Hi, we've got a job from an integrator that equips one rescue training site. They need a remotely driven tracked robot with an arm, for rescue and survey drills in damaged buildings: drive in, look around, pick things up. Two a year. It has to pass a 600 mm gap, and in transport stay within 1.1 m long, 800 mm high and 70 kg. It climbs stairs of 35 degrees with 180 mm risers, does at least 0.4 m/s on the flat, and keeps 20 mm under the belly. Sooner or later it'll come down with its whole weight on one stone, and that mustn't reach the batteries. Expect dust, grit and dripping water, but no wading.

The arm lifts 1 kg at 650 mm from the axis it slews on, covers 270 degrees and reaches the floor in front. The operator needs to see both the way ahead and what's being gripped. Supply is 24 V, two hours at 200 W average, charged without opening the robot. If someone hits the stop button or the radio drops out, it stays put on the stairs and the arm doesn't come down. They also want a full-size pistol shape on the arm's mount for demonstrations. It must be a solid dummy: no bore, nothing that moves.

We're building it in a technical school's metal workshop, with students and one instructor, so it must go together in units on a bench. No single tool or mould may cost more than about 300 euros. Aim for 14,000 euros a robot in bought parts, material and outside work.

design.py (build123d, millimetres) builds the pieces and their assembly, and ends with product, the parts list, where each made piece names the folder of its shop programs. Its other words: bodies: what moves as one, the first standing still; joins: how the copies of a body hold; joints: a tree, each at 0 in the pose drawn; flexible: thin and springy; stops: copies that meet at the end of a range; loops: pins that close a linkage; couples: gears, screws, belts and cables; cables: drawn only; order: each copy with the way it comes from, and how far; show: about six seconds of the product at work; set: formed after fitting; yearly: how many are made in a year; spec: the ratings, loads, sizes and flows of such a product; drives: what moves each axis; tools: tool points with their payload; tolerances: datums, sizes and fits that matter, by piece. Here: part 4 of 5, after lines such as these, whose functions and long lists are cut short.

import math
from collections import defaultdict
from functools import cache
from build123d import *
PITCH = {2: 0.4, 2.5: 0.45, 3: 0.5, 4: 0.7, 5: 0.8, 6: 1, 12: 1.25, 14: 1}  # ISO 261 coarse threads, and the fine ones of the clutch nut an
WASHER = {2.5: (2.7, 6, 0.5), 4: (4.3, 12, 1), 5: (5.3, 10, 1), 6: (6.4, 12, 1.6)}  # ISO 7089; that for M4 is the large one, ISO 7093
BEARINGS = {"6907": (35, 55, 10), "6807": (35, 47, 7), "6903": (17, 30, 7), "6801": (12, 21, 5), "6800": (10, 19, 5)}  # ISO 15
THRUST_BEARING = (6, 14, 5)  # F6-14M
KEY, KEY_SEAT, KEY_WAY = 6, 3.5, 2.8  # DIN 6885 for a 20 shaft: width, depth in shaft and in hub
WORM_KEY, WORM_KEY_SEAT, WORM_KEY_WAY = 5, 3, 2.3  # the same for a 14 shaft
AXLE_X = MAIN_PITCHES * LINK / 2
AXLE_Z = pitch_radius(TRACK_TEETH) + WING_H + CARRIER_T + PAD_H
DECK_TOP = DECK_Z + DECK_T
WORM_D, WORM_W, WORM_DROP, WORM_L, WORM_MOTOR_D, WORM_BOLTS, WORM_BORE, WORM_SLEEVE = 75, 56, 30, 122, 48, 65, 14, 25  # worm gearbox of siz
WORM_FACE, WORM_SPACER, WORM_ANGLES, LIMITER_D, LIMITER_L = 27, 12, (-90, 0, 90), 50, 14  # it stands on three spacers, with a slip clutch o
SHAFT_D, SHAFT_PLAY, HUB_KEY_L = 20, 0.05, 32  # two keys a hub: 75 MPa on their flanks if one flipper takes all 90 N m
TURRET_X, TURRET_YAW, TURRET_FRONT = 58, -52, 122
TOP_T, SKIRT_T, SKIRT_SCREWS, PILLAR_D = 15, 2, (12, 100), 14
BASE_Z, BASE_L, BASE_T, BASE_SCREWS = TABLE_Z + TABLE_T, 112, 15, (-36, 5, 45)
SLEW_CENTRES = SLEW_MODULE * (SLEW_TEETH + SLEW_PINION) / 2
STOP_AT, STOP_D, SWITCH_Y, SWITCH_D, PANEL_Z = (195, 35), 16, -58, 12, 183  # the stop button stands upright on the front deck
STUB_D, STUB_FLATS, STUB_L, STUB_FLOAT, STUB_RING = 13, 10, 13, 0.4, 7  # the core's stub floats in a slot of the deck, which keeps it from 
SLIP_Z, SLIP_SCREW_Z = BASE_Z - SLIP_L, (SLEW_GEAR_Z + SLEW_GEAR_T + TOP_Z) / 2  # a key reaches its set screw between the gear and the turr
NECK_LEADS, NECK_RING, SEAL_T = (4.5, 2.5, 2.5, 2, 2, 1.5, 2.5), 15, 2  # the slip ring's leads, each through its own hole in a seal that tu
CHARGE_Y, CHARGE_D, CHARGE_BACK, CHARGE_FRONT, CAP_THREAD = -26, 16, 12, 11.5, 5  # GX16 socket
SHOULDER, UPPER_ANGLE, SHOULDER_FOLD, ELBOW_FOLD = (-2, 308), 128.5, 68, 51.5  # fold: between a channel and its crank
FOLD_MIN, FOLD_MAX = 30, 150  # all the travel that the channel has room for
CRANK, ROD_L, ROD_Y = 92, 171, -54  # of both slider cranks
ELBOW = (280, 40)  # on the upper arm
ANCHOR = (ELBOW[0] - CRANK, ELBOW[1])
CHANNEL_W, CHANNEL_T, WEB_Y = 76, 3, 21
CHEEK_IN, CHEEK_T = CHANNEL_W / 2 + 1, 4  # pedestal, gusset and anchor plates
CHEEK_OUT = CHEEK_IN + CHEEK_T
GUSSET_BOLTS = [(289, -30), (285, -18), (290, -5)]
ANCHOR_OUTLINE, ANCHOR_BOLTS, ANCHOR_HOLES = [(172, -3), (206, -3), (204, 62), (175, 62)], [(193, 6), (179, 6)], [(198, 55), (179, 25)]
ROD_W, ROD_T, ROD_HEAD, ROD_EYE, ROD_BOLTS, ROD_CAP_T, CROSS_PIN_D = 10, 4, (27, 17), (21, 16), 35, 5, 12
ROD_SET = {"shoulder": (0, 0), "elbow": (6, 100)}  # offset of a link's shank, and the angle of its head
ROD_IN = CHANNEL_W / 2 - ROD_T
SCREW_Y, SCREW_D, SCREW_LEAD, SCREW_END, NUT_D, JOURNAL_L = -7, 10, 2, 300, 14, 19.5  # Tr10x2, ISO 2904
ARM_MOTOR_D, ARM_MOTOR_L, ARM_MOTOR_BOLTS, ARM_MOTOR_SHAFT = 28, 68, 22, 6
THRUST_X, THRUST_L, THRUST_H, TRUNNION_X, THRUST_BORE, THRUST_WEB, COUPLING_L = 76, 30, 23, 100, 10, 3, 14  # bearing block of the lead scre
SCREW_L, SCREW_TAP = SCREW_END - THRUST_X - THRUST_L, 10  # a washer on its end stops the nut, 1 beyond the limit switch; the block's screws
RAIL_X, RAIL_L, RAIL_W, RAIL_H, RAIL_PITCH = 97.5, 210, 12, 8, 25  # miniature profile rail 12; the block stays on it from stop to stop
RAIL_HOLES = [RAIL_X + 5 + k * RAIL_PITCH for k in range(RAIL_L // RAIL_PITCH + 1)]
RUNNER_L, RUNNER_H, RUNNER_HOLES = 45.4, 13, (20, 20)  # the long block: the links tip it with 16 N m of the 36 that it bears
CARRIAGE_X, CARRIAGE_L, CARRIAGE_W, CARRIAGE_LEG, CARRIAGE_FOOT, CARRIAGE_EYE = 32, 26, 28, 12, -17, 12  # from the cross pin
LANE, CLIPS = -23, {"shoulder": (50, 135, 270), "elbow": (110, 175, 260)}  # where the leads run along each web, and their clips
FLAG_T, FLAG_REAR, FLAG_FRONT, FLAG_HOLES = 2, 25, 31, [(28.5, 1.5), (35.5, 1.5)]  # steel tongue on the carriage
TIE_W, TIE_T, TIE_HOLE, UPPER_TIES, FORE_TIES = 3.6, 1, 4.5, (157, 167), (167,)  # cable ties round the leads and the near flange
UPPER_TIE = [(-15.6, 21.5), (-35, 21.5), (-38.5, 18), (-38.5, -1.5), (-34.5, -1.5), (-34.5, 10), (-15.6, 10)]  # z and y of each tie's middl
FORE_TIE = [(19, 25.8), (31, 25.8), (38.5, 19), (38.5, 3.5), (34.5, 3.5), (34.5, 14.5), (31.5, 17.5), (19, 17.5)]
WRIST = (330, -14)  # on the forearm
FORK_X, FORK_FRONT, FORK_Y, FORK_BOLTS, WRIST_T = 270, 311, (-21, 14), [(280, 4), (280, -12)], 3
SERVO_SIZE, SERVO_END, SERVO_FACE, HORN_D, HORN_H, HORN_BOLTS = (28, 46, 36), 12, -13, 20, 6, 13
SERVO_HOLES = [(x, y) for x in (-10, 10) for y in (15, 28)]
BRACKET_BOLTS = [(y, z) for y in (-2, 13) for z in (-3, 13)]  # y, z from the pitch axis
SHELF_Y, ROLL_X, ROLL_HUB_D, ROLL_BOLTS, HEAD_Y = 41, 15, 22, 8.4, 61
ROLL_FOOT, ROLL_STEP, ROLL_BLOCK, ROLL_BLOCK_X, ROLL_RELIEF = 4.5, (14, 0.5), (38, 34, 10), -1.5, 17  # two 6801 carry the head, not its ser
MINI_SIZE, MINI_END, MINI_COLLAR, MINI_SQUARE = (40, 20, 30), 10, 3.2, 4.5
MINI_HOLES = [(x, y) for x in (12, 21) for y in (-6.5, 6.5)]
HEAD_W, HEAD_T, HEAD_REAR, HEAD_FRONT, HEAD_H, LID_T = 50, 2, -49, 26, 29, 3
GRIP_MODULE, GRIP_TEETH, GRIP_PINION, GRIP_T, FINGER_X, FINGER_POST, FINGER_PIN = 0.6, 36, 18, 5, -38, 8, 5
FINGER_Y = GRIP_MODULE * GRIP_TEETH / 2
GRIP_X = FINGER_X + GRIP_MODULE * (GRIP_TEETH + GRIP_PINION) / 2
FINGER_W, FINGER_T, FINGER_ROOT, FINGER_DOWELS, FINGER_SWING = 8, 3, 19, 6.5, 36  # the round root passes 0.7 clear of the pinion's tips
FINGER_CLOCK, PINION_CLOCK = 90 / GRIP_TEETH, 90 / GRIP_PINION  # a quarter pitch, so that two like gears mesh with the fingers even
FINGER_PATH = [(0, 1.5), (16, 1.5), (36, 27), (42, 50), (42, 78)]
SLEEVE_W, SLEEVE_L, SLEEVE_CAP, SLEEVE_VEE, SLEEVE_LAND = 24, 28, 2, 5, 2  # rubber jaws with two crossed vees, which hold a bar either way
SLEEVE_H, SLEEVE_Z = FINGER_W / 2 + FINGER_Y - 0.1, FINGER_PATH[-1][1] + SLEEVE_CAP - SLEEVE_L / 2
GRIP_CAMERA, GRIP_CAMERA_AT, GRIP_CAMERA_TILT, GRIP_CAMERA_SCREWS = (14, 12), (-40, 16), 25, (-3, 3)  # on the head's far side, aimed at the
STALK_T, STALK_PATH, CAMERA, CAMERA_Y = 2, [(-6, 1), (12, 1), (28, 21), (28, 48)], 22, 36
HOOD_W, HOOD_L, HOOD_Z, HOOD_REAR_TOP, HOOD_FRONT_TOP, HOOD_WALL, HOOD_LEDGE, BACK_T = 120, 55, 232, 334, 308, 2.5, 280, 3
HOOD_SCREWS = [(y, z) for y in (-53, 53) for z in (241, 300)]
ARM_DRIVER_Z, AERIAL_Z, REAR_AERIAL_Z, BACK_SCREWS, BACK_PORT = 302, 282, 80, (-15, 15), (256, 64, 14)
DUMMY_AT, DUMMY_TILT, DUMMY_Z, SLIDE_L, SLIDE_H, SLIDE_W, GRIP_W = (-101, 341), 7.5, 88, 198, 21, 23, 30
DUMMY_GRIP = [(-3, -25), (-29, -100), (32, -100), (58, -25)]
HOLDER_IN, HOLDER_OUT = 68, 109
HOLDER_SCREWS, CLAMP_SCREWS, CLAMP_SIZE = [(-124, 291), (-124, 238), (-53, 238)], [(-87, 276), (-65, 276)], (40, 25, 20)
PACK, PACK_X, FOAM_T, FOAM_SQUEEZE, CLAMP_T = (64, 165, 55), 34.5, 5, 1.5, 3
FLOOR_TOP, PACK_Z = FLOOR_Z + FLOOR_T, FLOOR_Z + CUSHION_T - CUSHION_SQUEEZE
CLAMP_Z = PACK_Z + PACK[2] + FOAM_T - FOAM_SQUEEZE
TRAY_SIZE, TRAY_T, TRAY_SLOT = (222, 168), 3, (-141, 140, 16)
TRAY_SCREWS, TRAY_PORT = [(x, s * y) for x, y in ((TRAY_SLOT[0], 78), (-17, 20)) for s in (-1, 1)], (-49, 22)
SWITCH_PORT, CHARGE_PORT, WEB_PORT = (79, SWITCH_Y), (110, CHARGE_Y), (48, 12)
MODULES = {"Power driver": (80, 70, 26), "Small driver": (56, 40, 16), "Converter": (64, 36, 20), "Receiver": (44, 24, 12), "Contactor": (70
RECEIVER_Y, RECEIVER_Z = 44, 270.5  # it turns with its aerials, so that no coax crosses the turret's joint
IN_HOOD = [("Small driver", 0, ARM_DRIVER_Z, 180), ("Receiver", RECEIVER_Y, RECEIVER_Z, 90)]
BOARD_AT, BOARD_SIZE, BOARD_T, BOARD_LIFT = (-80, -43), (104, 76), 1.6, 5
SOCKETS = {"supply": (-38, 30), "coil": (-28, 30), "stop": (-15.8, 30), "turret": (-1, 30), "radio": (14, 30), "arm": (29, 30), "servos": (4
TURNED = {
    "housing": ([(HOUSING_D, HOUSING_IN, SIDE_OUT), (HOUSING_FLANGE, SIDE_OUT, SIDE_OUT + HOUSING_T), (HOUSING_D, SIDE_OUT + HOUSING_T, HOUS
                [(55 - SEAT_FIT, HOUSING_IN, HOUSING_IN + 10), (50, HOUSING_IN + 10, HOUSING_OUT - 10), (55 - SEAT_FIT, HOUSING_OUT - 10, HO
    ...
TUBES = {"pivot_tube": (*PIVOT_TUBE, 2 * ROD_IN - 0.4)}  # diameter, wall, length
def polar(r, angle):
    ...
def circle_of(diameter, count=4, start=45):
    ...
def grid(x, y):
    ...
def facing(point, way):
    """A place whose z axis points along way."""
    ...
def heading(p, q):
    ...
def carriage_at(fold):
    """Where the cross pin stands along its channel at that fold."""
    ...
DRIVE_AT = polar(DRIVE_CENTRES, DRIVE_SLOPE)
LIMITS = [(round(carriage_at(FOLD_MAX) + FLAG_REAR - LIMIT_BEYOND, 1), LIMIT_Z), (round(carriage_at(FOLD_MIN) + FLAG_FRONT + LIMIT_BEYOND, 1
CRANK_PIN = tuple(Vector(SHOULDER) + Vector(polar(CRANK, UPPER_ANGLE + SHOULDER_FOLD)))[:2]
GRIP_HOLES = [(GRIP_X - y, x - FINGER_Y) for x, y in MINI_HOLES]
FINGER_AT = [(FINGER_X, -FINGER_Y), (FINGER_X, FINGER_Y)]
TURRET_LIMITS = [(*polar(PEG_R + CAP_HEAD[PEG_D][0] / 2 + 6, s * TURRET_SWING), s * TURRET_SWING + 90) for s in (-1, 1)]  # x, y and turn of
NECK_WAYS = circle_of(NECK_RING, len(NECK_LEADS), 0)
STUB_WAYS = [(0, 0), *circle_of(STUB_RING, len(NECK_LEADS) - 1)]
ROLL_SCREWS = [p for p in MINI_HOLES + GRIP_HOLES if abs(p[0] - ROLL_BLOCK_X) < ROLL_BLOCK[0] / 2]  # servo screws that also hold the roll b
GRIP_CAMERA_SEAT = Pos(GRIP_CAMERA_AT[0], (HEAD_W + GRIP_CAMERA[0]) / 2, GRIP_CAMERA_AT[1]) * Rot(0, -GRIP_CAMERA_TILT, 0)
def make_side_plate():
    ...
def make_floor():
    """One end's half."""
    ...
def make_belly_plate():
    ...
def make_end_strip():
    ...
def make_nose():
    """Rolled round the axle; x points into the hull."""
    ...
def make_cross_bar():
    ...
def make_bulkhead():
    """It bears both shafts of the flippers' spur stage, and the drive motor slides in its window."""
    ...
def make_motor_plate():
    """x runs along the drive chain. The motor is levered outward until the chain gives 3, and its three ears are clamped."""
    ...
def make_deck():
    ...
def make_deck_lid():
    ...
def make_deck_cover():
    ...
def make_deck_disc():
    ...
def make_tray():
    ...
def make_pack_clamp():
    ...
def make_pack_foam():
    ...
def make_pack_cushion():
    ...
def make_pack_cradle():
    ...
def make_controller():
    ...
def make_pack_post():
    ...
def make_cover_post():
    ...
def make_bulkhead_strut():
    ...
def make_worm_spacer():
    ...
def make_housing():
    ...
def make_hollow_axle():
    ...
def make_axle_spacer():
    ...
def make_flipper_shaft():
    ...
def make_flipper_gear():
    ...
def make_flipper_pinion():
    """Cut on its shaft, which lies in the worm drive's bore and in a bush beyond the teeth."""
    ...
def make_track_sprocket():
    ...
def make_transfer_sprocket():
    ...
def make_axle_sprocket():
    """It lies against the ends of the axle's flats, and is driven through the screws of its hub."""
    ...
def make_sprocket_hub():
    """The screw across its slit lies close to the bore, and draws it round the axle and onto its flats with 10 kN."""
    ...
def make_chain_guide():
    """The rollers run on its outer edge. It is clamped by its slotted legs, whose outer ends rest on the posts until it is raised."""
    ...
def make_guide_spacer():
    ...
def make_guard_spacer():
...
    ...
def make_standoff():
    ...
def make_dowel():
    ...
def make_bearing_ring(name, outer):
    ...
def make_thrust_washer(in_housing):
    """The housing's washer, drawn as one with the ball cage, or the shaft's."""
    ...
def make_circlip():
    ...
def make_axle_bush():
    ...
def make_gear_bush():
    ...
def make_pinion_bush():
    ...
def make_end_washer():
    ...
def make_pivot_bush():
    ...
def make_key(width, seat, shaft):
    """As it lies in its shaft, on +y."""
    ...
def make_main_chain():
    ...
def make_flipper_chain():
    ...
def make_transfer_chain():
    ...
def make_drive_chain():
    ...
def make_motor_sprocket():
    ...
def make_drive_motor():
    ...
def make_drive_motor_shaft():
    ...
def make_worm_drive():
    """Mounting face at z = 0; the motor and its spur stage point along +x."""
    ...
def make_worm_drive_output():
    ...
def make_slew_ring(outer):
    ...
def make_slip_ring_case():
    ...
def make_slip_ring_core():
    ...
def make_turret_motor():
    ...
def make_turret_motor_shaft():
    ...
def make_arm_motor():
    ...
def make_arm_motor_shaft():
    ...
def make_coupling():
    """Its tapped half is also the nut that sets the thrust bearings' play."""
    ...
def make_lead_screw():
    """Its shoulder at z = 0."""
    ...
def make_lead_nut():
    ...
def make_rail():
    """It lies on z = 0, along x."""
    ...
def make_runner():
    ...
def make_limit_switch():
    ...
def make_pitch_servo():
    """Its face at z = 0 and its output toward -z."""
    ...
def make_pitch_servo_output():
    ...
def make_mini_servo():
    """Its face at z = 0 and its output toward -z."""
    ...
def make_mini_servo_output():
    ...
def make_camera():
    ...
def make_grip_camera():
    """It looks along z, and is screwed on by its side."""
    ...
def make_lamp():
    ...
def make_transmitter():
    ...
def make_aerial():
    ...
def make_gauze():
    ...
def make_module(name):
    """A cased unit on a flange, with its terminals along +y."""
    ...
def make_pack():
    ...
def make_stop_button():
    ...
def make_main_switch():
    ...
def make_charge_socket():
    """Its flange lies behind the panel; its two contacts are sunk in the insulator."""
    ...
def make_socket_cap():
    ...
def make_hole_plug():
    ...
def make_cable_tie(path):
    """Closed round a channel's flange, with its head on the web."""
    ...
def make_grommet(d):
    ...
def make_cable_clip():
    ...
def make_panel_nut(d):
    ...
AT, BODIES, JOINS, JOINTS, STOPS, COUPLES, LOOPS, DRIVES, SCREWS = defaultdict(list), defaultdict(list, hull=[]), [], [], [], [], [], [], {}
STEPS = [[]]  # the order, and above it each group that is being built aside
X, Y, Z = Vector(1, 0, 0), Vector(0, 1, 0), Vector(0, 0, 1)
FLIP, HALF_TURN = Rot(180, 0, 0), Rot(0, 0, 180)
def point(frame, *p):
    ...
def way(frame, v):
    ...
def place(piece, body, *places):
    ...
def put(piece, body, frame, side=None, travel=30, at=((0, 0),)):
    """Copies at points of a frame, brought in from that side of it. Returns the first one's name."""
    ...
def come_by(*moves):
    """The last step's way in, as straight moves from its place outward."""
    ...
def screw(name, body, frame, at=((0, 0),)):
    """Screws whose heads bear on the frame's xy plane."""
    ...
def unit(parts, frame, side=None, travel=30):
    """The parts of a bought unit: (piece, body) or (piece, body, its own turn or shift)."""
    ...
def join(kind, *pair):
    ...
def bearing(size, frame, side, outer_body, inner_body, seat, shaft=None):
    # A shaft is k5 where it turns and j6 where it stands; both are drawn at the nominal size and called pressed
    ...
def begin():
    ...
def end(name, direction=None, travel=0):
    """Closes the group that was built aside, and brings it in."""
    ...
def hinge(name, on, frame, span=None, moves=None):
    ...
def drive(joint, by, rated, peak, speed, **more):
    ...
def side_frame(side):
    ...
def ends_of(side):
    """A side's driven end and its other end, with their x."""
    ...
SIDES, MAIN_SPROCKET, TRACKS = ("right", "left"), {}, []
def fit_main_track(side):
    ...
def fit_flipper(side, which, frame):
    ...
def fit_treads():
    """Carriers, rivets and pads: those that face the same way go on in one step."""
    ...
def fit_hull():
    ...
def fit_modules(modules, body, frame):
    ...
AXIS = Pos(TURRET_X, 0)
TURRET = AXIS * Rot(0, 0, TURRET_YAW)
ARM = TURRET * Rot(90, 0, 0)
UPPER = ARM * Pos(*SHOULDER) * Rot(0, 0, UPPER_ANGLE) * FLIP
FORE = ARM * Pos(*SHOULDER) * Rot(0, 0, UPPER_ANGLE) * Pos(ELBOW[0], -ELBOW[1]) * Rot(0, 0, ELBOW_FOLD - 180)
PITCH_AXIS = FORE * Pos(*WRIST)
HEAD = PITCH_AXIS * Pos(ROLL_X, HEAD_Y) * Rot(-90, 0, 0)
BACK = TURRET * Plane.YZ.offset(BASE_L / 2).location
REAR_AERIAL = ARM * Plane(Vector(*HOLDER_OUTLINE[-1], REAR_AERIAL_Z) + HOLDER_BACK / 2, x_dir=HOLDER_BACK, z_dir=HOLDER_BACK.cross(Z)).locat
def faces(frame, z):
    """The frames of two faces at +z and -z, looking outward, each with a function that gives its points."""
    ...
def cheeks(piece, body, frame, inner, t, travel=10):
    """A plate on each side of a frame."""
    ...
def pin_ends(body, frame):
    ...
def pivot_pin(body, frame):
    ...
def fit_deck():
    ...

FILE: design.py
def fit_screw_drive(joint, piece, frame, fold, before):
    """A channel with its motor, lead screw, carriage and links; the links end on a pin of the body before."""
    body, slide, spindle, links = piece.lower(), joint + " carriage", joint + " screw", joint + " links"
    x, web = carriage_at(fold), frame * Pos(0, WEB_Y - CHANNEL_T) * Rot(90, 0, 0)
    cross, crank = frame * Pos(x, ROD_Y), polar(CRANK, -fold)
    sheet = put(piece, body, frame)
    for face, _ in faces(frame, CHANNEL_W / 2):
        join("press", put("Pivot bush", body, face, Z, 8), sheet)
    put("Rail", body, web, Z, 70)
    screw("ISO4762 M3x12", body, web * Pos(0, 0, RAIL_H - 4.5), [(at, 0) for at in RAIL_HOLES])
    put("Lock nut M3", body, web * Pos(0, 0, -CHANNEL_T) * FLIP, Z, 8, [(at, 0) for at in RAIL_HOLES])
    for at in CLIPS[joint]:
        join("glue", put("Cable clip", body, web * Pos(at, LANE) if joint == "shoulder" else web * Pos(at, -LANE, -CHANNEL_T) * FLIP, Z, 25), sheet)
    if joint == "elbow":
        put("Grommet 20", body, web * Pos(*WEB_PORT) * FLIP, Z, 8)
    put("Runner", slide, web * Pos(x + CARRIAGE_X, 0), X, 100)
    put("Limit switch", body, web, Z, 70, LIMITS)
    screw("ISO4762 M3x8", body, web * Pos(0, 0, 5), LIMITS)
    begin()
    along = frame * Plane((THRUST_X, SCREW_Y, 0), x_dir=-Z, z_dir=X).location
    put("Carriage", slide, frame * Pos(x, 0))
    put("Cross pin", slide, cross, Z, 55)
    screw("ISO4026 M4x6", slide, cross * facing((0, -CROSS_PIN_D / 2 - 6, 0), -Y))
    put("Switch flag", slide, frame * Pos(x, 0, CARRIAGE_W / 2), Z, 10)
    screw("ISO7380 M3x8", slide, frame * Pos(x, 0, CARRIAGE_W / 2 + FLAG_T), FLAG_HOLES)
    lead = unit([("Lead screw", spindle), ("Lead nut", slide, Pos(0, 0, x + CARRIAGE_X - THRUST_X - THRUST_L))], along * Pos(0, 0, THRUST_L), Z, 200)
    screw("ISO4026 M4x6", slide, frame * Pos(x + CARRIAGE_X, SCREW_Y, NUT_D / 2 + 6))
    put("Stop washer", spindle, along * Pos(0, 0, THRUST_L + SCREW_L), Z, 5)
    screw("ISO7380 M4x8", spindle, along * Pos(0, 0, THRUST_L + SCREW_L + WASHER[4][2]))
    begin()
    put("Thrust block", body, along)
    for seat, _ in faces(along * Pos(0, 0, THRUST_L - THRUST_BEARING[2] - THRUST_WEB / 2), THRUST_WEB / 2):
        unit([("Thrust bearing housing washer", body), ("Thrust bearing shaft washer", spindle)], seat, Z, 30)
    end(joint + " bearings", way(frame, -X), 30)
    coupling = put("Coupling", spindle, along * Pos(0, 0, 3), -Z, 25)
    motor = unit([("Arm motor", body), ("Arm motor shaft", spindle)], along, -Z, 15)
    for shaft in (lead[0], motor[1]):
        join("clamp", coupling, shaft)
    screw("ISO4762 M3x35", body, along * Pos(0, 0, THRUST_L), circle_of(ARM_MOTOR_BOLTS))
    end(joint + " drive", way(frame, -Y), 70)
    for face, mirrored in faces(frame, CHANNEL_W / 2):
        screw("ISO7380 M5x12", body, face, mirrored([(TRUNNION_X, SCREW_Y)]))
    screw("ISO4762 M3x25", slide, frame * Pos(x + CARRIAGE_X, CARRIAGE_FOOT) * Rot(90, 0, 0), grid(*RUNNER_HOLES))
    rod_frame = frame * Pos(*crank) * Rot(0, 0, heading(crank, (x, ROD_Y)))
    for k, (face, _) in enumerate(faces(rod_frame, ROD_IN)):
        begin()
        head = face * Pos(ROD_L, 0, ROD_T) * Rot(0, 0, ROD_SET[joint][1] * (1 - 2 * k))
        link = put(joint.title() + " link", links, rod_frame * Pos(0, 0, -ROD_IN - ROD_T if k else ROD_IN))
        join("press", put("Pivot bush", links, face * Pos(0, 0, ROD_T), Z, 8), link)
        cap = put(joint.title() + " cap", links, head, Z, 10)
        screw("ISO7380 M4x10", links, head * Pos(0, 0, ROD_CAP_T), circle_of(ROD_BOLTS, 2, 0))
        bearing("6800", head, Z, links, slide, cap)
        end(f"{joint} link {k + 1}", way(face, Z), 20)
    pin_ends(slide, cross)
    ties = place(piece + " tie", body, *[frame * Pos(at, 0) for at in (UPPER_TIES if joint == "shoulder" else FORE_TIES)])
    STEPS[-1].append({"put": ties, "in_place": "tied"})
    for tie in ties:
        join("tie", tie, sheet)
    hinge(joint, before, frame, [FOLD_MIN - fold, FOLD_MAX - fold], body)
    JOINTS.append({"name": slide, "type": "slide", "on": body, "moves": slide, "at": point(web, x + CARRIAGE_X, 0, RAIL_H), "axis": way(frame, X),
                   "range": [carriage_at(FOLD_MAX) - x - 0.01, carriage_at(FOLD_MIN) - x + 0.01]})
    hinge(links, slide, cross)
    hinge(spindle, body, along * Pos(0, 0, THRUST_L - 6))
    LOOPS.append({"between": [links, before], "at": point(rod_frame, 0, 0, 0), "axis": way(frame, Z)})
    COUPLES.append({"follows": spindle, "drive": slide, "ratio": -360 / SCREW_LEAD, "between": lead, "unit": True})
    drive(joint, motor, 21, 30, 13, brake=True)  # the least of the range: 508 N at the nut on a lever of 42 to 92; the driver limits the peak


def bolt_on(piece, bolts):
    """A pair of plates on the upper arm, each on washers that give the next link its room."""
    for face, mirrored in faces(UPPER, CHANNEL_W / 2):
        put("Washer M5", "upper arm", face, Z, 5, mirrored(bolts))
    cheeks(piece, "upper arm", UPPER, CHEEK_IN, CHEEK_T)
    for face, mirrored in faces(UPPER, CHEEK_OUT):
        screw("ISO7380 M5x16", "upper arm", face, mirrored(bolts))
        put("Lock nut M5", "upper arm", face * Pos(0, 0, CHANNEL_W / 2 - CHANNEL_T - CHEEK_OUT) * FLIP, Z, 10, [(x, -y) for x, y in mirrored(bolts)])


def close_crank(body, frame):
    put("Pivot tube", body, frame * Pos(0, 0, -TUBES["pivot_tube"][2] / 2), -X if body == "turret" else Y, 60)
    pivot_pin(body, frame)


def fit_head():
    begin()
    floor, lid, deck = HEAD * Pos(0, 0, -HEAD_T) * FLIP, HEAD * Pos(0, 0, MINI_SIZE[2]), HEAD * Pos(0, 0, MINI_SIZE[2] + LID_T)
    put("Head frame", "head", HEAD)
    put("Grip camera", "head", HEAD * GRIP_CAMERA_SEAT, Y, 10)
    for z in GRIP_CAMERA_SCREWS:
        screw("ISO4762 M2x5", "head", HEAD * GRIP_CAMERA_SEAT * facing((0, -GRIP_CAMERA[0] / 2 - HEAD_T, z), -Y))
    roll = unit([("Mini servo", "head"), ("Mini servo output", "wrist")], HEAD, Z, 45)
    grip = unit([("Mini servo", "head"), ("Mini servo output", "grip pinion", Rot(0, 0, -PINION_CLOCK))], lid * Pos(GRIP_X, -FINGER_Y) * Rot(0, 0, 90) * FLIP, -Z, 45)
    screw("ISO4762 M2.5x6", "head", floor, [(x, -y) for x, y in MINI_HOLES + GRIP_HOLES if (x, y) not in ROLL_SCREWS])
    begin()
    underside = HEAD * Pos(0, 0, -HEAD_T - ROLL_BLOCK[2])
    block = put("Roll block", "head", underside)
    rings = [bearing("6801", underside * Pos(0, 0, z), side, "head", "wrist", block) for z, side in ((0, -Z), (BEARINGS["6801"][2], Z))]
    end("roll bearings", way(HEAD, -Z), 15)
    screw("ISO4762 M2.5x16", "head", underside * FLIP, [(x, -y) for x, y in ROLL_SCREWS])
    put("Finger post", "head", HEAD, Z, 10, FINGER_AT)
    screw("ISO7380 M3x8", "head", floor, FINGER_AT)
    put("Head lid", "head", lid, Z, 20)
    screw("ISO4762 M2.5x8", "head", deck, MINI_HOLES)
    join("glue", put("Lamp", "head", HEAD * Plane.YZ.offset(MINI_SIZE[0] - MINI_END).location * Pos(0, 20), Z, 10), roll[0])
    hub = deck * Pos(GRIP_X, -FINGER_Y, MINI_COLLAR - LID_T) * Rot(0, 0, PINION_CLOCK)
    pinion, gears = put("Grip pinion", "grip pinion", hub, Z, 10), []
    put("Washer M2.5", "grip pinion", hub * Pos(0, 0, GRIP_T), Z, 5)
    screw("ISO4762 M2.5x6", "grip pinion", hub * Pos(0, 0, GRIP_T + WASHER[2.5][2]))
    for body, at, s in zip(("right finger", "left finger"), FINGER_AT, (-1, 1)):
        begin()
        root = deck * Pos(*at) * HALF_TURN
        gears.append(put("Finger gear", body, root * Rot(0, 0, FINGER_CLOCK)))
        finger = put("Finger", body, root * Pos(0, 0, GRIP_T), Z, 10)
        seat = root * Pos(FINGER_PATH[-1][0], 0, GRIP_T + SLEEVE_Z) * Rot(0, 0, 90 - 90 * s) * Pos(0, -FINGER_W / 2)
        join("glue", put("Finger sleeve", body, seat, Z, SLEEVE_L + 5), finger)
        for p in circle_of(2 * FINGER_DOWELS, 2, 90):
            dowel = put("Dowel", body, root * Pos(*p), Z, 10)
            join("press", dowel, gears[-1])
            join("press", dowel, finger)
        end(body + " set", way(HEAD, Z), 15)
    begin()
    foot = HEAD * Pos(FINGER_X, 0, TURNED["finger_post"][0][-1][2]) * HALF_TURN
    put("Camera stalk", "head", foot)
    seat = foot * Plane((STALK_PATH[-1][0] - STALK_T / 2, 0, CAMERA_Y), x_dir=-Y, z_dir=-X).location
    put("Camera", "head", seat, Z, 10)
    screw("ISO4762 M2x5", "head", seat * Pos(0, 0, -STALK_T) * FLIP, [(0, -6), (0, 6)])
    end("camera", way(HEAD, Z), 50)
    screw("ISO7380 M3x8", "head", foot * Pos(0, 0, STALK_T), [(0, -FINGER_Y), (0, FINGER_Y)])
    begin()
    shelf = PITCH_AXIS * Pos(ROLL_X, SHELF_Y) * Rot(-90, 0, 0)
    put("Yoke", "wrist", PITCH_AXIS)
    journal = put("Roll hub", "wrist", shelf * Pos(0, 0, WRIST_T), Z, 10)
    put("Washer M2.5", "wrist", shelf * FLIP, Z, 5, circle_of(2 * ROLL_BOLTS, 2, 0))
    screw("ISO4762 M2.5x8", "wrist", shelf * FLIP * Pos(0, 0, WASHER[2.5][2]), circle_of(2 * ROLL_BOLTS, 2, 0))
    end("yoke", way(HEAD, -Z), 20)
    for inner in rings:
        join("press", inner, journal)
    screw("ISO4762 M2.5x16", "wrist", shelf * FLIP)
    end("head", way(FORE, -Z), 60)
    hinge("wrist roll", "wrist", HEAD, [-90, 90], "head")
    hinge("gripper", "head", deck * Pos(*FINGER_AT[0]), [0, FINGER_SWING], "right finger")
    hinge("left finger", "head", deck * Pos(*FINGER_AT[1]))
    hinge("grip pinion", "head", hub)
    COUPLES.append({"follows": "left finger", "drive": "gripper", "ratio": -1, "between": gears[::-1]})
    COUPLES.append({"follows": "grip pinion", "drive": "gripper", "ratio": -GRIP_TEETH / GRIP_PINION, "between": [pinion, gears[0]]})
    drive("wrist roll", roll, 1.2, 3.4, 60)
    drive("gripper", grip, 2.2, 2.2, 20)  # 26 N at each jaw; the servo's torque limit is set to its rating, to spare the teeth


def fit_wrist():
    begin()
    face = PITCH_AXIS * Pos(0, 0, SERVO_FACE)
    put("Wrist fork", "forearm", FORE)
    put("Servo bracket", "forearm", PITCH_AXIS, X, 10)
    screw("ISO4762 M3x6", "forearm", FORE * Plane((FORK_FRONT - WRIST_T, WRIST[1], 0), x_dir=Z, z_dir=-X).location, [(z, y) for y, z in BRACKET_BOLTS])
    servo = unit([("Pitch servo", "forearm"), ("Pitch servo output", "wrist")], face, Z, 40)
    screw("ISO7380 M3x8", "forearm", face * Pos(0, 0, -WRIST_T) * FLIP, [(x, -y) for x, y in SERVO_HOLES])
    end("wrist", way(FORE, X), 45)
    for face, mirrored in faces(FORE, CHANNEL_W / 2):
        screw("ISO7380 M4x12", "forearm", face, mirrored(FORK_BOLTS))
        put("Lock nut M4", "forearm", face * Pos(0, 0, -CHANNEL_T - WRIST_T) * FLIP, at=[(x, -y) for x, y in mirrored(FORK_BOLTS)])
        come_by(way(face, -8 * Z), way(FORE, -45 * Y))
    hinge("wrist pitch", "forearm", PITCH_AXIS, [-160, 20], "wrist")
    fit_head()
    screw("ISO4762 M3x8", "wrist", PITCH_AXIS * Pos(0, 0, SERVO_FACE - HORN_H - WRIST_T) * FLIP, circle_of(HORN_BOLTS))
    drive("wrist pitch", servo, 2.5, 6, 45)


def fit_arm():
    cheeks("Pedestal", "turret", ARM, CHEEK_IN, CHEEK_T)
    for face, mirrored in faces(ARM, CHEEK_OUT):
        screw("ISO7380 M5x12", "turret", face, mirrored([(x, BASE_Z + BASE_T / 2) for x in BASE_SCREWS]))
    begin()
    fit_screw_drive("shoulder", "Upper arm", UPPER, SHOULDER_FOLD, "turret")
    bolt_on("Gusset", GUSSET_BOLTS)
    bolt_on("Anchor plate", ANCHOR_BOLTS)
    end("upper arm", [0, 0, 1], 80)
    pivot_pin("turret", ARM * Pos(*SHOULDER))
    close_crank("turret", ARM * Pos(*CRANK_PIN))
    begin()
    fit_screw_drive("elbow", "Forearm", FORE, ELBOW_FOLD, "upper arm")
    end("forearm", way(UPPER, Y), 80)
    pivot_pin("upper arm", UPPER * Pos(*ELBOW))
    close_crank("upper arm", UPPER * Pos(*ANCHOR))
    fit_wrist()


def fit_turret_load():
    begin()
    put("Housing back", "turret", BACK)
    fit_modules(IN_HOOD, "turret", BACK * Pos(0, 0, BACK_T))
    end("housing back", way(BACK, Z), 20)
    screw("ISO4762 M4x10", "turret", BACK * Pos(0, 0, BACK_T), [(y, BASE_Z + BASE_T / 2) for y in BACK_SCREWS])
    begin()
    hood = put("Hood", "turret", TURRET * Pos(BASE_L / 2 + BACK_T, 0))
    join("glue", put("Aerial", "turret", BACK * Pos(0, AERIAL_Z, BACK_T + HOOD_L - HOOD_WALL) * FLIP * Rot(0, 0, 90), Z, 60), hood)
    end("hood", way(BACK, Z), 40)
    put("Tapping screw", "turret", BACK * FLIP, Z, 11, [(y, -z) for y, z in HOOD_SCREWS])
    join("glue", put("Transmitter", "turret", ARM * Pos(BASE_L / 2 + BACK_T + 25, 263, HOOD_W / 2), Z, 10), hood)
    begin()
    holder = put("Holder", "turret", ARM)
    join("glue", put("Aerial", "turret", REAR_AERIAL, Z, 10), holder)
    dummy = ARM * Pos(*DUMMY_AT, DUMMY_Z) * Rot(0, 0, DUMMY_TILT)
    put("Dummy", "turret", dummy, (Vector(DUMMY_GRIP[0]) - Vector(DUMMY_GRIP[1])).normalized(), 90)
    put("Clamp block", "turret", ARM * Pos(*(Vector(CLAMP_SCREWS[0]) + Vector(CLAMP_SCREWS[1])) / 2 + Z * HOLDER_OUT), Z, 10)
    screw("ISO4762 M4x50", "turret", ARM * Pos(0, 0, HOLDER_IN) * FLIP, [(x, -y) for x, y in CLAMP_SCREWS])
    end("holder", way(ARM, Z), 30)
    screw("ISO4762 M4x70", "turret", ARM * Pos(0, 0, HOLDER_OUT), HOLDER_SCREWS)


fit_hull()
for hand in SIDES:
    fit_main_track(hand)
    for end_name, end_x in ends_of(hand):
        fit_flipper(hand, end_name, side_frame(hand) * Pos(end_x, 0))
fit_treads()
fit_deck()
fit_arm()
fit_turret_load()


# Each ends in a keyed plug or ring terminal, and those to the belly plate have a loop of 150 more; neither is drawn
CABLES, WORLD, TRAY_TOP = [], Pos(), DECK_TOP + TRAY_T
TERMINAL, LOFT, BOARD_TOP, STUD = TRAY_TOP + 14, TRAY_TOP + 33, TRAY_TOP + BOARD_LIFT + BOARD_T, CLAMP_Z + CLAMP_T + 14


def cable(d, colour, *legs):
    """Each leg is (body, frame, corners), with its corners rounded; between two legs the lead hangs free."""
    through = []
    for body, frame, corners in legs:
        p = [Vector(point(frame, *c)) for c in corners]
        runs = [(b - a).normalized() for a, b in zip(p, p[1:])]
        cuts = [0, *(4 * d * math.tan(math.radians(u.get_angle(v)) / 2) for u, v in zip(runs, runs[1:])), 0]
        room = [min(1, (b - a).length / (c + e + 0.01)) for a, b, c, e in zip(p, p[1:], cuts, cuts[1:])]
        cuts = [cut * min(room[max(k - 1, 0):k + 1]) for k, cut in enumerate(cuts)]
        for k, run in enumerate(runs):
            start, stop = p[k] + run * cuts[k], p[k + 1] - run * cuts[k + 1]
            for at in [start, stop] if (stop - start).length > 1 else [start if k == 0 else stop]:
                through.append([body, [round(v, 2) for v in at], [round(v, 4) for v in run]])
    CABLES.append({"d": d, "finish": colour + " rubber", "through": through})


def in_hull(d, colour, *corners):
    cable(d, colour, ("hull", WORLD, corners))


def rise(x, y, z, top=LOFT):
    return [(x, y, z), (x, y, top)]

def socket(name):
    return rise(BOARD_AT[0] + SOCKETS[name][0], BOARD_AT[1] + SOCKETS[name][1], BOARD_TOP)


def lane_of(y):
    """The leads to the right-hand driver keep inboard of the rear bulkhead."""
    return y + 14 * (y < 0)


def to_driver(y):
    """Over the rear motor and up through the tray's slot to a power driver."""
    lane = lane_of(y)
    return [(-70, lane, 128), (-102, lane, 158), (-135, lane, 158), (-141, y, TRAY_TOP + 9), (-155, y, TRAY_TOP + 9)]


def tray_port(k, z):
    """The k-th way down through the tray's grommet."""
    x, y = polar(8.5, 30 * k)
    return rise(TRAY_PORT[0] + x, TRAY_PORT[1] + y, z)[::-1]


def over_slip_ring(d, colour, start, k, onward, *legs):
    """Two leads: one from the tray and under the deck to the slip ring's core, and one from its case onward."""
    x, y = STUB_WAYS[k]
    low = 138 + 2 * k
    in_hull(d, colour, *start, *tray_port(k, low), *rise(TURRET_X + x, y, low, SLIP_Z - STUB_L))
    x, _, z = point(ARM.inverse() * AXIS, *NECK_WAYS[k])
    cable(d, colour, ("turret", ARM, [(x, BASE_Z, z), (x, BACK_PORT[0] + 2, z), *onward]), *legs)


def from_receiver(k, x):
    """Forward from its lower, middle or upper terminal."""
    _, width, height = MODULES["Receiver"]
    y, z = RECEIVER_Z + 7 * k, width / 2 - 4 - RECEIVER_Y
    return [(BASE_L / 2 + BACK_T + height, y, z), (x, y, z)]


def in_hood(z, lane=None):
    """From the hood's port to its driver."""
    return [(48, BACK_PORT[0], lane or z), (92, BACK_PORT[0], lane or z), (92, ARM_DRIVER_Z - 16, z), (BASE_L / 2 + BACK_T + 14, ARM_DRIVER_Z - 16, z)]


def to_shoulder(z):
    return [(24, BACK_PORT[0], z), (36, 276, z)]


def up_arm(z, *onward, layer=1):
    y = WEB_Y - CHANNEL_T - 2.8 * layer
    return ("upper arm", UPPER, [(0, 9, -z), (14, 9, -z), (36, y, -z), *(onward or [(298, y, -z)])])


def on_forearm(z, *onward):
    return ("forearm", FORE, [(16, 36, z), (34, 34, z), (90, WEB_Y + 2.8, z), *onward])


def lay_power_leads():
    pack, contactor, feed, outlet = PACK_Z + PACK[2], -66.5, -74, -78
    stud = lambda x, y, top: rise(x, y, STUD, top)
    in_hull(4.5, "red", *rise(12, 42, pack, 127), *stud(12, 14, 127)[::-1])
    in_hull(4.5, "red", *rise(-14, 44, pack, 127), *stud(-24, 74, 127)[::-1])
    in_hull(4.5, "red", *stud(23, 14, 126), (48, -14, 126), (48, contactor, 126), *stud(20, contactor, 126)[::-1])
    in_hull(4.5, "red", *stud(23, 74, 127), (55, 40, 127), (55, -68, 132), *stud(14, -68, 132)[::-1])
    in_hull(5, "black", *rise(-9, 57, pack, 114), (-46, 54, 114), (-46, lane_of(-50.5), 114), *to_driver(-50.5))
    in_hull(5, "black", *rise(9, 57, pack, 122), (-52, 47, 122), *to_driver(47))
    in_hull(5, "black", *rise(-159, -20, TERMINAL), *rise(-159, 18, TERMINAL)[::-1])
    in_hull(5, "red", *stud(-20, contactor, 128), (-40, contactor, 128), (-52, lane_of(-56), 128), *to_driver(-56))
    in_hull(5, "red", *stud(-14, contactor, 135), (-40, contactor, 135), (-40, 30, 130), (-54, 54, 127), *to_driver(54))
    in_hull(3, "red", *stud(8, contactor, 123), *stud(-16, feed, 123)[::-1])
    in_hull(3, "red", *stud(-8, contactor, 128), *stud(14, feed, 128)[::-1])
    in_hull(3, "red", *rise(-114, 4, TERMINAL), *tray_port(9, 153), *stud(-10, outlet, 153)[::-1])
    in_hull(3, "red", *rise(-115, 2, TERMINAL, LOFT + 3), *rise(-81, 49, TERMINAL, LOFT + 3)[::-1])
    back = TURRET_FRONT - SKIRT_T - 20
    in_hull(3, "red", *stud(6, outlet, 139), *rise(SWITCH_PORT[0], SWITCH_Y + 3, 139, PANEL_Z), (back, SWITCH_Y + 3, PANEL_Z))
    in_hull(3, "red", (back, SWITCH_Y - 4, PANEL_Z), (0, SWITCH_Y - 4, PANEL_Z), (-30, SWITCH_Y - 4, LOFT), *socket("supply")[::-1])
    in_hull(2.5, "black", *rise(-108, 49, TERMINAL), *socket("supply")[::-1])
    in_hull(3, "black", *rise(-159, 62, TERMINAL), *rise(-116, 49, TERMINAL)[::-1])
    in_hull(3, "black", *rise(-112, 49, TERMINAL), *rise(-110, 4, TERMINAL)[::-1])
    to_socket = lambda y: [(84, y, 119), (92, y, 156), *rise(CHARGE_PORT[0], y, 156, PANEL_Z - 4)]
    in_hull(2.5, "red", *stud(17, outlet, 119), (60, -84, 119), *to_socket(CHARGE_Y - 1.6))
    in_hull(2.5, "black", *rise(16, 50, pack, 119), (45, 34, 119), *to_socket(CHARGE_Y + 1.6))


def lay_hull_leads():
    worm_top, motor_end, motor_z = AXLE_Z - WORM_DROP + WORM_MOTOR_D / 2 - 1, AXLE_X - DRIVE_AT[0] - 19.5, AXLE_Z + DRIVE_AT[1]
    for d, colour, k in ((4.5, "red", -5), (4.5, "black", 0), (4, "grey", 5)):
        in_hull(d, colour, (-motor_end, 93, motor_z + k), (-84, 93, motor_z + k), (-60, 30, 116 + k), (-54, lane_of(k - 25), 119), *to_driver(k - 25))
        in_hull(d, colour, (motor_end, -93, motor_z + k), (60, -93, motor_z + k + 5), (-44, -93, motor_z + k + 5), (-56, lane_of(-40 - k), 119), *to_driver(-40 - k))
    worm_y = WORM_FACE - WORM_W / 2
    for d, colour, k in ((5, "black", 0), (3, "grey", 5)):
        in_hull(d, colour, *rise(-78 - k, -worm_y, worm_top, 104), (-62, 40 - k, 107), *to_driver(40 - k))
        in_hull(d, colour, *rise(78 + k, worm_y, worm_top, 104), (56, 28 - k, 107), (-52, 28 - k, 107), *to_driver(28 - k))
    in_hull(3, "black", *rise(-98, 4, TERMINAL), *tray_port(8, 147), (-62, 38, 147), (-62, SLEW_CENTRES, 147), (TURRET_X - 100, SLEW_CENTRES, 147))
    for x, y, _ in TURRET_LIMITS:
        side, z = Vector(x, y) + Vector(x, y).normalized() * 4.5, DECK_TOP + 2.5
        in_hull(1.5, "grey", *rise(-93, 4, TERMINAL), (-24, 1.4 * y, LOFT), (-1, 1.4 * y, z), (TURRET_X + side.X, side.Y, z))
    in_hull(3, "grey", *socket("coil"), *tray_port(10, 147), *rise(0, -68, STUD, 147)[::-1])
    in_hull(3, "grey", *socket("stop"), *tray_port(11, 157), (80, 25, 157), (STOP_AT[0] - 7.9, STOP_AT[1], 156))
    for name, end_at in (("tracks", (-159, -34, TERMINAL)), ("flippers", (-159, 44, TERMINAL)), ("turret", (-87, 4, TERMINAL))):
        in_hull(2.5, "grey", *socket(name), *rise(*end_at)[::-1])


def lay_arm_leads():
    cap, supply, serial, video, plus, minus, bus, radio = THRUST_X - ARM_MOTOR_L + 3, *NECK_LEADS
    motor_cap = lambda s: (cap, SCREW_Y + 7.8, 7.8 * s)
    encoder = [(cap, 14, 0), (cap, SCREW_Y + 11, 0)]
    limit = lambda k, s: (LIMITS[k][0] + 8 * s, WEB_Y - CHANNEL_T - 2.5, LIMITS[k][1])
    from_hood = lambda z, lane: ("turret", ARM, [*in_hood(z, lane)[::-1], *to_shoulder(lane)])
    down_port = lambda x, z: [(10, 38, z + 6), (WEB_PORT[0] + x, 36, z), (WEB_PORT[0] + x, 10, z)]
    over_slip_ring(supply, "black", rise(-104, 4, TERMINAL), 0, in_hood(-1))
    over_slip_ring(serial, "grey", socket("arm"), 1, in_hood(3))
    out_of_hood = lambda y: [(82, BACK_PORT[0], 28), (82, 296 + y, 34), (82, 296 + y, 72), (82 + 2 * y, 277, HOOD_W / 2 + 4.5)]
    over_slip_ring(video, "orange", socket("video"), 2, [(46, BACK_PORT[0], 12), *out_of_hood(1.4)])
    over_slip_ring(radio, "grey", socket("radio"), 6, [(46, BACK_PORT[0], -6), (100, BACK_PORT[0], -6), *from_receiver(-1, 100)[::-1]])
    front = BASE_L / 2 + BACK_T + HOOD_L - HOOD_WALL - 3
    cable(2, "black", ("turret", ARM, [*from_receiver(1, 100), (100, AERIAL_Z, -6), (front, AERIAL_Z, -6)]))  # coax to each aerial
    x, y, z = point(ARM.inverse() * REAR_AERIAL, 15, 0, 3)
    cable(2, "black", ("turret", ARM, [*from_receiver(0, 82), (82, BACK_PORT[0], -27), (0, BACK_PORT[0], -27), (-60, y, 0), (x - 10, y, 0), (x - 10, y, z), (x, y, z)]))
    for colour, z, s in (("red", -6, 1), ("black", -9, -1)):  # shoulder motor, then elbow motor
        cable(2, colour, from_hood(z, -13 * s - 2), ("upper arm", UPPER, [(-2, 9, 15 * s), (13, 9, 15 * s), motor_cap(s)]))
        cable(2, colour, from_hood(8 + s, 18.3 + s), up_arm(18.3 + s), ("forearm", FORE, [*down_port(-2 + s, 13 + s), (13, 8, 15), motor_cap(1)]))
    cable(2.5, "grey", from_hood(-15.5, -10), ("upper arm", UPPER, [(-6, 14, 0), *encoder]))
    cable(2.5, "grey", from_hood(14, 15), up_arm(19, layer=2), ("forearm", FORE, [*down_port(0, 8), *encoder]))
    cable(1.5, "grey", from_hood(-13, -22), up_arm(-LIMITS[0][1], limit(0, -1)))
    cable(1.5, "grey", from_hood(11, 21), up_arm(21), ("forearm", FORE, [*down_port(3, 12), (90, *limit(0, -1)[1:]), limit(0, -1)]))
    for body, frame in (("upper arm", UPPER), ("forearm", FORE)):
        cable(1.5, "grey", (body, frame, [limit(0, 1), limit(1, -1)]))
    to_servo = lambda z: on_forearm(z, (290, WEB_Y + 2.8, z), (WRIST[0] - 6, 33, z - 6), (WRIST[0] - 6, WRIST[1] + SERVO_SIZE[1] - SERVO_END, z - 6))
    for k, d, colour, start, z in ((3, plus, "red", rise(-102, 49, TERMINAL), 22.8), (4, minus, "black", rise(-94, 49, TERMINAL), 24.8), (5, bus, "orange", socket("servos"), 26.5)):
        over_slip_ring(d, colour, start, k, to_shoulder(z), up_arm(z), to_servo(z))
    servo_back, nose = SERVO_FACE + SERVO_SIZE[2], MINI_SIZE[0] - MINI_END
    cable(2.5, "red", ("forearm", PITCH_AXIS, [(0, 0, servo_back), (0, 0, servo_back + 16), (14, 0, servo_back + 16)]),  # the loop stays slack at both ends of the roll
          ("head", HEAD, [(nose + 22, -4, -6), (nose + 22, -4, 7), (nose, -4, 7)]))
    cable(2.5, "red", ("head", HEAD, [(0, -10, 12), (0, -18, 12), (GRIP_X + 10, -18, 12)]))
    cable(1.5, "white", ("head", HEAD, [(15, 10, 20), (15, 17, 20), (nose + 2.5, 17, 20), (nose + 2.5, 10, 20)]))
    to_camera = lambda y: [(-46, y, 49), (-60, y, 60), (-60, y, 66.2)]
    cable(2.5, "white", ("turret", ARM, [*out_of_hood(-1.4)[::-1], *to_shoulder(28.6)]), up_arm(28.6),
          on_forearm(28.6, (215, WEB_Y + 2.8, 28.6), (232, WEB_Y + 2.8, 41), (272, -20, 41), (300, -20, 41), (WRIST[0] + 4, -20, 30)),
          ("head", HEAD, [(40, -14, 8), (40, -14, 41), (-18, -2, 48), *to_camera(0)]))
    x, y, z = point(GRIP_CAMERA_SEAT, GRIP_CAMERA[0] / 2, 0, 0)
    cable(1.5, "white", ("head", HEAD, [(x, y, z), (-22, y, z + 5), (-22, y, 47), (-22, 3, 47), *to_camera(3)]))


lay_power_leads()
lay_hull_leads()
lay_arm_leads()


def made(folder, material, finish):
    return {"folder": folder, "material": material, "finish": finish}


def bought(name, material, finish, grams, threads=None):
    return {"bought": name, "material": material, "finish": finish, "grams": grams, **({"threads": threads} if threads else {})}


def thread(d, start, stop, male=False, pitch=None):
    return {"male": male, "d": d, "pitch": pitch or PITCH[d], "from": list(start), "to": list(stop)}


def tapped(d, z0, z1, points):
    return [thread(d, (x, y, z0), (x, y, z1)) for x, y in points]


def copies(piece, shape):
    return [at * shape for at in AT[piece]]


if __name__ == "__main__":
    assembly = Compound(children=[
        *copies("Side plate", make_side_plate()),  # Side plate
        *copies("Floor", make_floor()),  # Floor
        *copies("Belly plate", make_belly_plate()),  # Belly plate
        *copies("End strip", make_end_strip()),  # End strip
        *copies("Nose", make_nose()),  # Nose
        *copies("Cross bar", make_cross_bar()),  # Cross bar
        *copies("Bulkhead", make_bulkhead()),  # Bulkhead
        *copies("Bulkhead strut", make_bulkhead_strut()),  # Bulkhead strut
        *copies("Motor plate", make_motor_plate()),  # Motor plate
        *copies("Worm spacer", make_worm_spacer()),  # Worm spacer
        *copies("Deck", make_deck()),  # Deck
        *copies("Deck lid", make_deck_lid()),  # Deck lid
        *copies("Deck cover", make_deck_cover()),  # Deck cover
        *copies("Deck disc", make_deck_disc()),  # Deck disc
        *copies("Tray", make_tray()),  # Tray
        *copies("Pack clamp", make_pack_clamp()),  # Pack clamp
        *copies("Pack foam", make_pack_foam()),  # Pack foam
        *copies("Pack cushion", make_pack_cushion()),  # Pack cushion
        *copies("Pack cradle", make_pack_cradle()),  # Pack cradle
        *copies("Pack post", make_pack_post()),  # Pack post
        *copies("Cover post", make_cover_post()),  # Cover post
        *copies("Controller", make_controller()),  # Controller
        *copies("Housing", make_housing()),  # Housing
        *copies("Hollow axle", make_hollow_axle()),  # Hollow axle
        *copies("Axle spacer", make_axle_spacer()),  # Axle spacer
        *copies("Flipper shaft", make_flipper_shaft()),  # Flipper shaft
        *copies("Flipper gear", make_flipper_gear()),  # Flipper gear
        *copies("Flipper pinion", make_flipper_pinion()),  # Flipper pinion
        *copies("Track sprocket", make_track_sprocket()),  # Track sprocket
        *copies("Transfer sprocket", make_transfer_sprocket()),  # Transfer sprocket
        *copies("Axle sprocket", make_axle_sprocket()),  # Axle sprocket
        *copies("Sprocket hub", make_sprocket_hub()),  # Sprocket hub
        *copies("Chain guide", make_chain_guide()),  # Chain guide
        *copies("Guide spacer", make_guide_spacer()),  # Guide spacer
        *copies("Guard spacer", make_guard_spacer()),  # Guard spacer
        *copies("Track guard", make_track_guard()),  # Track guard
        *copies("Main carrier", make_main_carrier()),  # Main carrier
        *copies("Flipper carrier", make_flipper_carrier()),  # Flipper carrier
        *copies("Main pad", make_main_pad()),  # Main pad
        *copies("Flipper pad", make_flipper_pad()),  # Flipper pad
        *copies("Perforated plate", make_perforated_plate()),  # Perforated plate
        *copies("Flipper guard", make_flipper_guard()),  # Flipper guard
        *copies("Guard post", make_guard_post()),  # Guard post
        *copies("Inner bar", make_inner_bar()),  # Inner bar
        *copies("Outer bar", make_outer_bar()),  # Outer bar
        *copies("Hub block", make_hub_block()),  # Hub block
        *copies("Hub flange", make_hub_flange()),  # Hub flange
        *copies("Flipper guide", make_flipper_guide()),  # Flipper guide
        *copies("Hub boss", make_hub_boss()),  # Hub boss
        *copies("Hub cap", make_hub_cap()),  # Hub cap
        *copies("End axle", make_end_axle()),  # End axle
        *copies("End sleeve", make_end_sleeve()),  # End sleeve
        *copies("End spacer", make_end_spacer()),  # End spacer
        *copies("End hub", make_end_hub()),  # End hub
        *copies("Turret top", make_turret_top()),  # Turret top
        *copies("Turret skirt", make_turret_skirt()),  # Turret skirt
        *copies("Turret pillar", make_turret_pillar()),  # Turret pillar
        *copies("Turret neck", make_turret_neck()),  # Turret neck
        *copies("Turret gear", make_turret_gear()),  # Turret gear
        *copies("Turret stop", make_turret_stop()),  # Turret stop
        *copies("Neck seal", make_neck_seal()),  # Neck seal
        *copies("Turret pinion", make_turret_pinion()),  # Turret pinion
        *copies("Clutch hub", make_clutch_hub()),  # Clutch hub
        *copies("Clutch plate", make_clutch_plate()),  # Clutch plate
        *copies("Turntable", make_turntable()),  # Turntable
        *copies("Arm base", make_arm_base()),  # Arm base
        *copies("Pedestal", make_pedestal()),  # Pedestal
        *copies("Housing back", make_housing_back()),  # Housing back
        *copies("Hood", make_hood()),  # Hood
        *copies("Dummy", make_dummy()),  # Dummy
        *copies("Holder", make_holder()),  # Holder
        *copies("Clamp block", make_clamp_block()),  # Clamp block
        *copies("Upper arm", make_upper_arm()),  # Upper arm
        *copies("Forearm", make_forearm()),  # Forearm
        *copies("Gusset", make_gusset()),  # Gusset
        *copies("Anchor plate", make_anchor_plate()),  # Anchor plate
        *copies("Shoulder link", make_shoulder_link()),  # Shoulder link
        *copies("Elbow link", make_elbow_link()),  # Elbow link
        *copies("Shoulder cap", make_shoulder_cap()),  # Shoulder cap
        *copies("Elbow cap", make_elbow_cap()),  # Elbow cap
        *copies("Pivot pin", make_pivot_pin()),  # Pivot pin
        *copies("Cross pin", make_cross_pin()),  # Cross pin
        *copies("Pivot tube", make_pivot_tube()),  # Pivot tube
        *copies("Thrust block", make_thrust_block()),  # Thrust block
        *copies("Carriage", make_carriage()),  # Carriage
        *copies("Switch flag", make_switch_flag()),  # Switch flag
        *copies("Wrist fork", make_wrist_fork()),  # Wrist fork
        *copies("Servo bracket", make_servo_bracket()),  # Servo bracket
        *copies("Yoke", make_yoke()),  # Yoke
        *copies("Roll hub", make_roll_hub()),  # Roll hub
        *copies("Roll block", make_roll_block()),  # Roll block
        *copies("Head frame", make_head_frame()),  # Head frame
        *copies("Head lid", make_head_lid()),  # Head lid
        *copies("Finger post", make_finger_post()),  # Finger post
        *copies("Finger gear", make_finger_gear()),  # Finger gear
        *copies("Grip pinion", make_grip_pinion()),  # Grip pinion
        *copies("Finger", make_finger()),  # Finger
        *copies("Finger sleeve", make_finger_sleeve()),  # Finger sleeve
        *copies("Camera stalk", make_camera_stalk()),  # Camera stalk
        *copies("Main chain", make_main_chain()),  # Main chain
        *copies("Flipper chain", make_flipper_chain()),  # Flipper chain
        *copies("Transfer chain", make_transfer_chain()),  # Transfer chain
        *copies("Drive chain", make_drive_chain()),  # Drive chain
        *copies("Motor sprocket", make_motor_sprocket()),  # Motor sprocket
        *copies("Drive motor", make_drive_motor()),  # Drive motor
        *copies("Drive motor shaft", make_drive_motor_shaft()),  # Drive motor shaft
        *copies("Worm drive", make_worm_drive()),  # Worm drive
        *copies("Worm drive output", make_worm_drive_output()),  # Worm drive output
        *copies("Worm key", make_key(WORM_KEY, WORM_KEY_SEAT, WORM_BORE)),  # Worm key
        *copies("Hub key", make_key(KEY, KEY_SEAT, SHAFT_D)),  # Hub key
        *copies("Axle bush", make_axle_bush()),  # Axle bush
        *copies("Gear bush", make_gear_bush()),  # Gear bush
        *copies("Pinion bush", make_pinion_bush()),  # Pinion bush
        *copies("Pivot bush", make_pivot_bush()),  # Pivot bush
        *copies("Circlip", make_circlip()),  # Circlip
        *copies("Rivet", make_rivet()),  # Rivet
        *copies("Clinch nut", make_clinch_nut()),  # Clinch nut
        *copies("Dowel", make_dowel()),  # Dowel
        *copies("Tapping screw", make_tapping_screw()),  # Tapping screw
        *copies("Washer M2.5", make_washer(2.5)),  # Washer M2.5
        *copies("Washer M5", make_washer(5)),  # Washer M5
        *copies("Washer M6", make_washer(6)),  # Washer M6
        *copies("Stop washer", make_washer(4)),  # Stop washer
        *copies("End washer", make_end_washer()),  # End washer
        *copies("Lock nut M3", make_lock_nut(3)),  # Lock nut M3
        *copies("Lock nut M4", make_lock_nut(4)),  # Lock nut M4
        *copies("Lock nut M5", make_lock_nut(5)),  # Lock nut M5
        *copies("Clutch nut", make_clutch_nut()),  # Clutch nut
        *copies("Disc spring", make_disc_spring()),  # Disc spring
        *copies("Clutch lining", make_clutch_lining()),  # Clutch lining
        *copies("Grommet 10", make_grommet(10)),  # Grommet 10
        *copies("Grommet 20", make_grommet(20)),  # Grommet 20
        *copies("Grommet 30", make_grommet(30)),  # Grommet 30
        *copies("Cable clip", make_cable_clip()),  # Cable clip
        *copies("Upper arm tie", make_cable_tie(UPPER_TIE)),  # Upper arm tie
        *copies("Forearm tie", make_cable_tie(FORE_TIE)),  # Forearm tie
        *copies("Hole plug", make_hole_plug()),  # Hole plug
        *copies("Board spacer", make_standoff()),  # Board spacer
        *copies("Slewing ring outer", make_slew_ring(True)),  # Slewing ring outer
        *copies("Slewing ring inner", make_slew_ring(False)),  # Slewing ring inner
        *copies("Slip ring case", make_slip_ring_case()),  # Slip ring case
        *copies("Slip ring core", make_slip_ring_core()),  # Slip ring core
        *copies("Turret motor", make_turret_motor()),  # Turret motor
        *copies("Turret motor shaft", make_turret_motor_shaft()),  # Turret motor shaft
        *copies("Arm motor", make_arm_motor()),  # Arm motor
        *copies("Arm motor shaft", make_arm_motor_shaft()),  # Arm motor shaft
        *copies("Coupling", make_coupling()),  # Coupling
        *copies("Lead screw", make_lead_screw()),  # Lead screw
        *copies("Lead nut", make_lead_nut()),  # Lead nut
        *copies("Thrust bearing housing washer", make_thrust_washer(True)),  # Thrust bearing housing washer
        *copies("Thrust bearing shaft washer", make_thrust_washer(False)),  # Thrust bearing shaft washer
        *copies("Rail", make_rail()),  # Rail
        *copies("Runner", make_runner()),  # Runner
        *copies("Limit switch", make_limit_switch()),  # Limit switch
        *copies("Pitch servo", make_pitch_servo()),  # Pitch servo
        *copies("Pitch servo output", make_pitch_servo_output()),  # Pitch servo output
        *copies("Mini servo", make_mini_servo()),  # Mini servo
        *copies("Mini servo output", make_mini_servo_output()),  # Mini servo output
        *copies("Camera", make_camera()),  # Camera
        *copies("Grip camera", make_grip_camera()),  # Grip camera
        *copies("Lamp", make_lamp()),  # Lamp
        *copies("Transmitter", make_transmitter()),  # Transmitter
        *copies("Battery pack", make_pack()),  # Battery pack
        *copies("Power driver", make_module("Power driver")),  # Power driver
        *copies("Small driver", make_module("Small driver")),  # Small driver
        *copies("Converter", make_module("Converter")),  # Converter
        *copies("Receiver", make_module("Receiver")),  # Receiver
        *copies("Contactor", make_module("Contactor")),  # Contactor
        *copies("Fuse holder", make_module("Fuse holder")),  # Fuse holder
        *copies("Branch fuses", make_module("Branch fuses")),  # Branch fuses
        *copies("Aerial", make_aerial()),  # Aerial
        *copies("Gauze", make_gauze()),  # Gauze
        *copies("Stop button", make_stop_button()),  # Stop button
        *copies("Charge socket", make_charge_socket()),  # Charge socket
        *copies("Socket cap", make_socket_cap()),  # Socket cap
        *copies("Panel nut M16", make_panel_nut(STOP_D)),  # Panel nut M16
        *copies("Main switch", make_main_switch()),  # Main switch
        *copies("Panel nut M12", make_panel_nut(SWITCH_D)),  # Panel nut M12
        *copies("Bearing 6907 outer ring", make_bearing_ring("6907", True)),  # Bearing 6907 outer ring
        *copies("Bearing 6907 inner ring", make_bearing_ring("6907", False)),  # Bearing 6907 inner ring
        *copies("Bearing 6807 outer ring", make_bearing_ring("6807", True)),  # Bearing 6807 outer ring
        *copies("Bearing 6807 inner ring", make_bearing_ring("6807", False)),  # Bearing 6807 inner ring
        *copies("Bearing 6903 outer ring", make_bearing_ring("6903", True)),  # Bearing 6903 outer ring
        *copies("Bearing 6903 inner ring", make_bearing_ring("6903", False)),  # Bearing 6903 inner ring
        *copies("Bearing 6801 outer ring", make_bearing_ring("6801", True)),  # Bearing 6801 outer ring
        *copies("Bearing 6801 inner ring", make_bearing_ring("6801", False)),  # Bearing 6801 inner ring

        *copies("Bearing 6800 outer ring", make_bearing_ring("6800", True)),  # Bearing 6800 outer ring
        *copies("Bearing 6800 inner ring", make_bearing_ring("6800", False)),  # Bearing 6800 inner ring
        *copies("Countersunk screw M4x8", make_screw("ISO10642 M4x8")),  # Countersunk screw M4x8
        *copies("Countersunk screw M4x10", make_screw("ISO10642 M4x10")),  # Countersunk screw M4x10
        *copies("Countersunk screw M4x12", make_screw("ISO10642 M4x12")),  # Countersunk screw M4x12
        *copies("Countersunk screw M5x14", make_screw("ISO10642 M5x14")),  # Countersunk screw M5x14
        *copies("Countersunk screw M5x25", make_screw("ISO10642 M5x25")),  # Countersunk screw M5x25
        *copies("Countersunk screw M6x16", make_screw("ISO10642 M6x16")),  # Countersunk screw M6x16
        *copies("Countersunk screw M6x20", make_screw("ISO10642 M6x20")),  # Countersunk screw M6x20
        *copies("Countersunk screw M6x25", make_screw("ISO10642 M6x25")),  # Countersunk screw M6x25
        *copies("Set screw M4x6", make_screw("ISO4026 M4x6")),  # Set screw M4x6
        *copies("Set screw M4x8", make_screw("ISO4026 M4x8")),  # Set screw M4x8
        *copies("Set screw M4x12", make_screw("ISO4026 M4x12")),  # Set screw M4x12
        *copies("Set screw M5x6", make_screw("ISO4026 M5x6")),  # Set screw M5x6
        *copies("Cap screw M2x5", make_screw("ISO4762 M2x5")),  # Cap screw M2x5
        *copies("Cap screw M2.5x6", make_screw("ISO4762 M2.5x6")),  # Cap screw M2.5x6
        *copies("Cap screw M2.5x8", make_screw("ISO4762 M2.5x8")),  # Cap screw M2.5x8
        *copies("Cap screw M2.5x16", make_screw("ISO4762 M2.5x16")),  # Cap screw M2.5x16
        *copies("Cap screw M3x6", make_screw("ISO4762 M3x6")),  # Cap screw M3x6
        *copies("Cap screw M3x8", make_screw("ISO4762 M3x8")),  # Cap screw M3x8
        *copies("Cap screw M3x10", make_screw("ISO4762 M3x10")),  # Cap screw M3x10
        *copies("Cap screw M3x12", make_screw("ISO4762 M3x12")),  # Cap screw M3x12
        *copies("Cap screw M3x25", make_screw("ISO4762 M3x25")),  # Cap screw M3x25
        *copies("Cap screw M3x35", make_screw("ISO4762 M3x35")),  # Cap screw M3x35
        *copies("Cap screw M4x10", make_screw("ISO4762 M4x10")),  # Cap screw M4x10
        *copies("Cap screw M4x12", make_screw("ISO4762 M4x12")),  # Cap screw M4x12
        *copies("Cap screw M4x16", make_screw("ISO4762 M4x16")),  # Cap screw M4x16
        *copies("Cap screw M4x50", make_screw("ISO4762 M4x50")),  # Cap screw M4x50
        *copies("Cap screw M4x70", make_screw("ISO4762 M4x70")),  # Cap screw M4x70
        *copies("Cap screw M5x12", make_screw("ISO4762 M5x12")),  # Cap screw M5x12
        *copies("Cap screw M5x16", make_screw("ISO4762 M5x16")),  # Cap screw M5x16
        *copies("Cap screw M5x30", make_screw("ISO4762 M5x30")),  # Cap screw M5x30
        *copies("Cap screw M5x35", make_screw("ISO4762 M5x35")),  # Cap screw M5x35
        *copies("Cap screw M6x10", make_screw("ISO4762 M6x10")),  # Cap screw M6x10
        *copies("Cap screw M6x16", make_screw("ISO4762 M6x16")),  # Cap screw M6x16
        *copies("Cap screw M6x30", make_screw("ISO4762 M6x30")),  # Cap screw M6x30
        *copies("Cap screw M6x45", make_screw("ISO4762 M6x45")),  # Cap screw M6x45
        *copies("Button screw M3x8", make_screw("ISO7380 M3x8")),  # Button screw M3x8
        *copies("Button screw M4x8", make_screw("ISO7380 M4x8")),  # Button screw M4x8
        *copies("Button screw M4x10", make_screw("ISO7380 M4x10")),  # Button screw M4x10
        *copies("Button screw M4x12", make_screw("ISO7380 M4x12")),  # Button screw M4x12
        *copies("Button screw M5x12", make_screw("ISO7380 M5x12")),  # Button screw M5x12
        *copies("Button screw M5x16", make_screw("ISO7380 M5x16")),  # Button screw M5x16
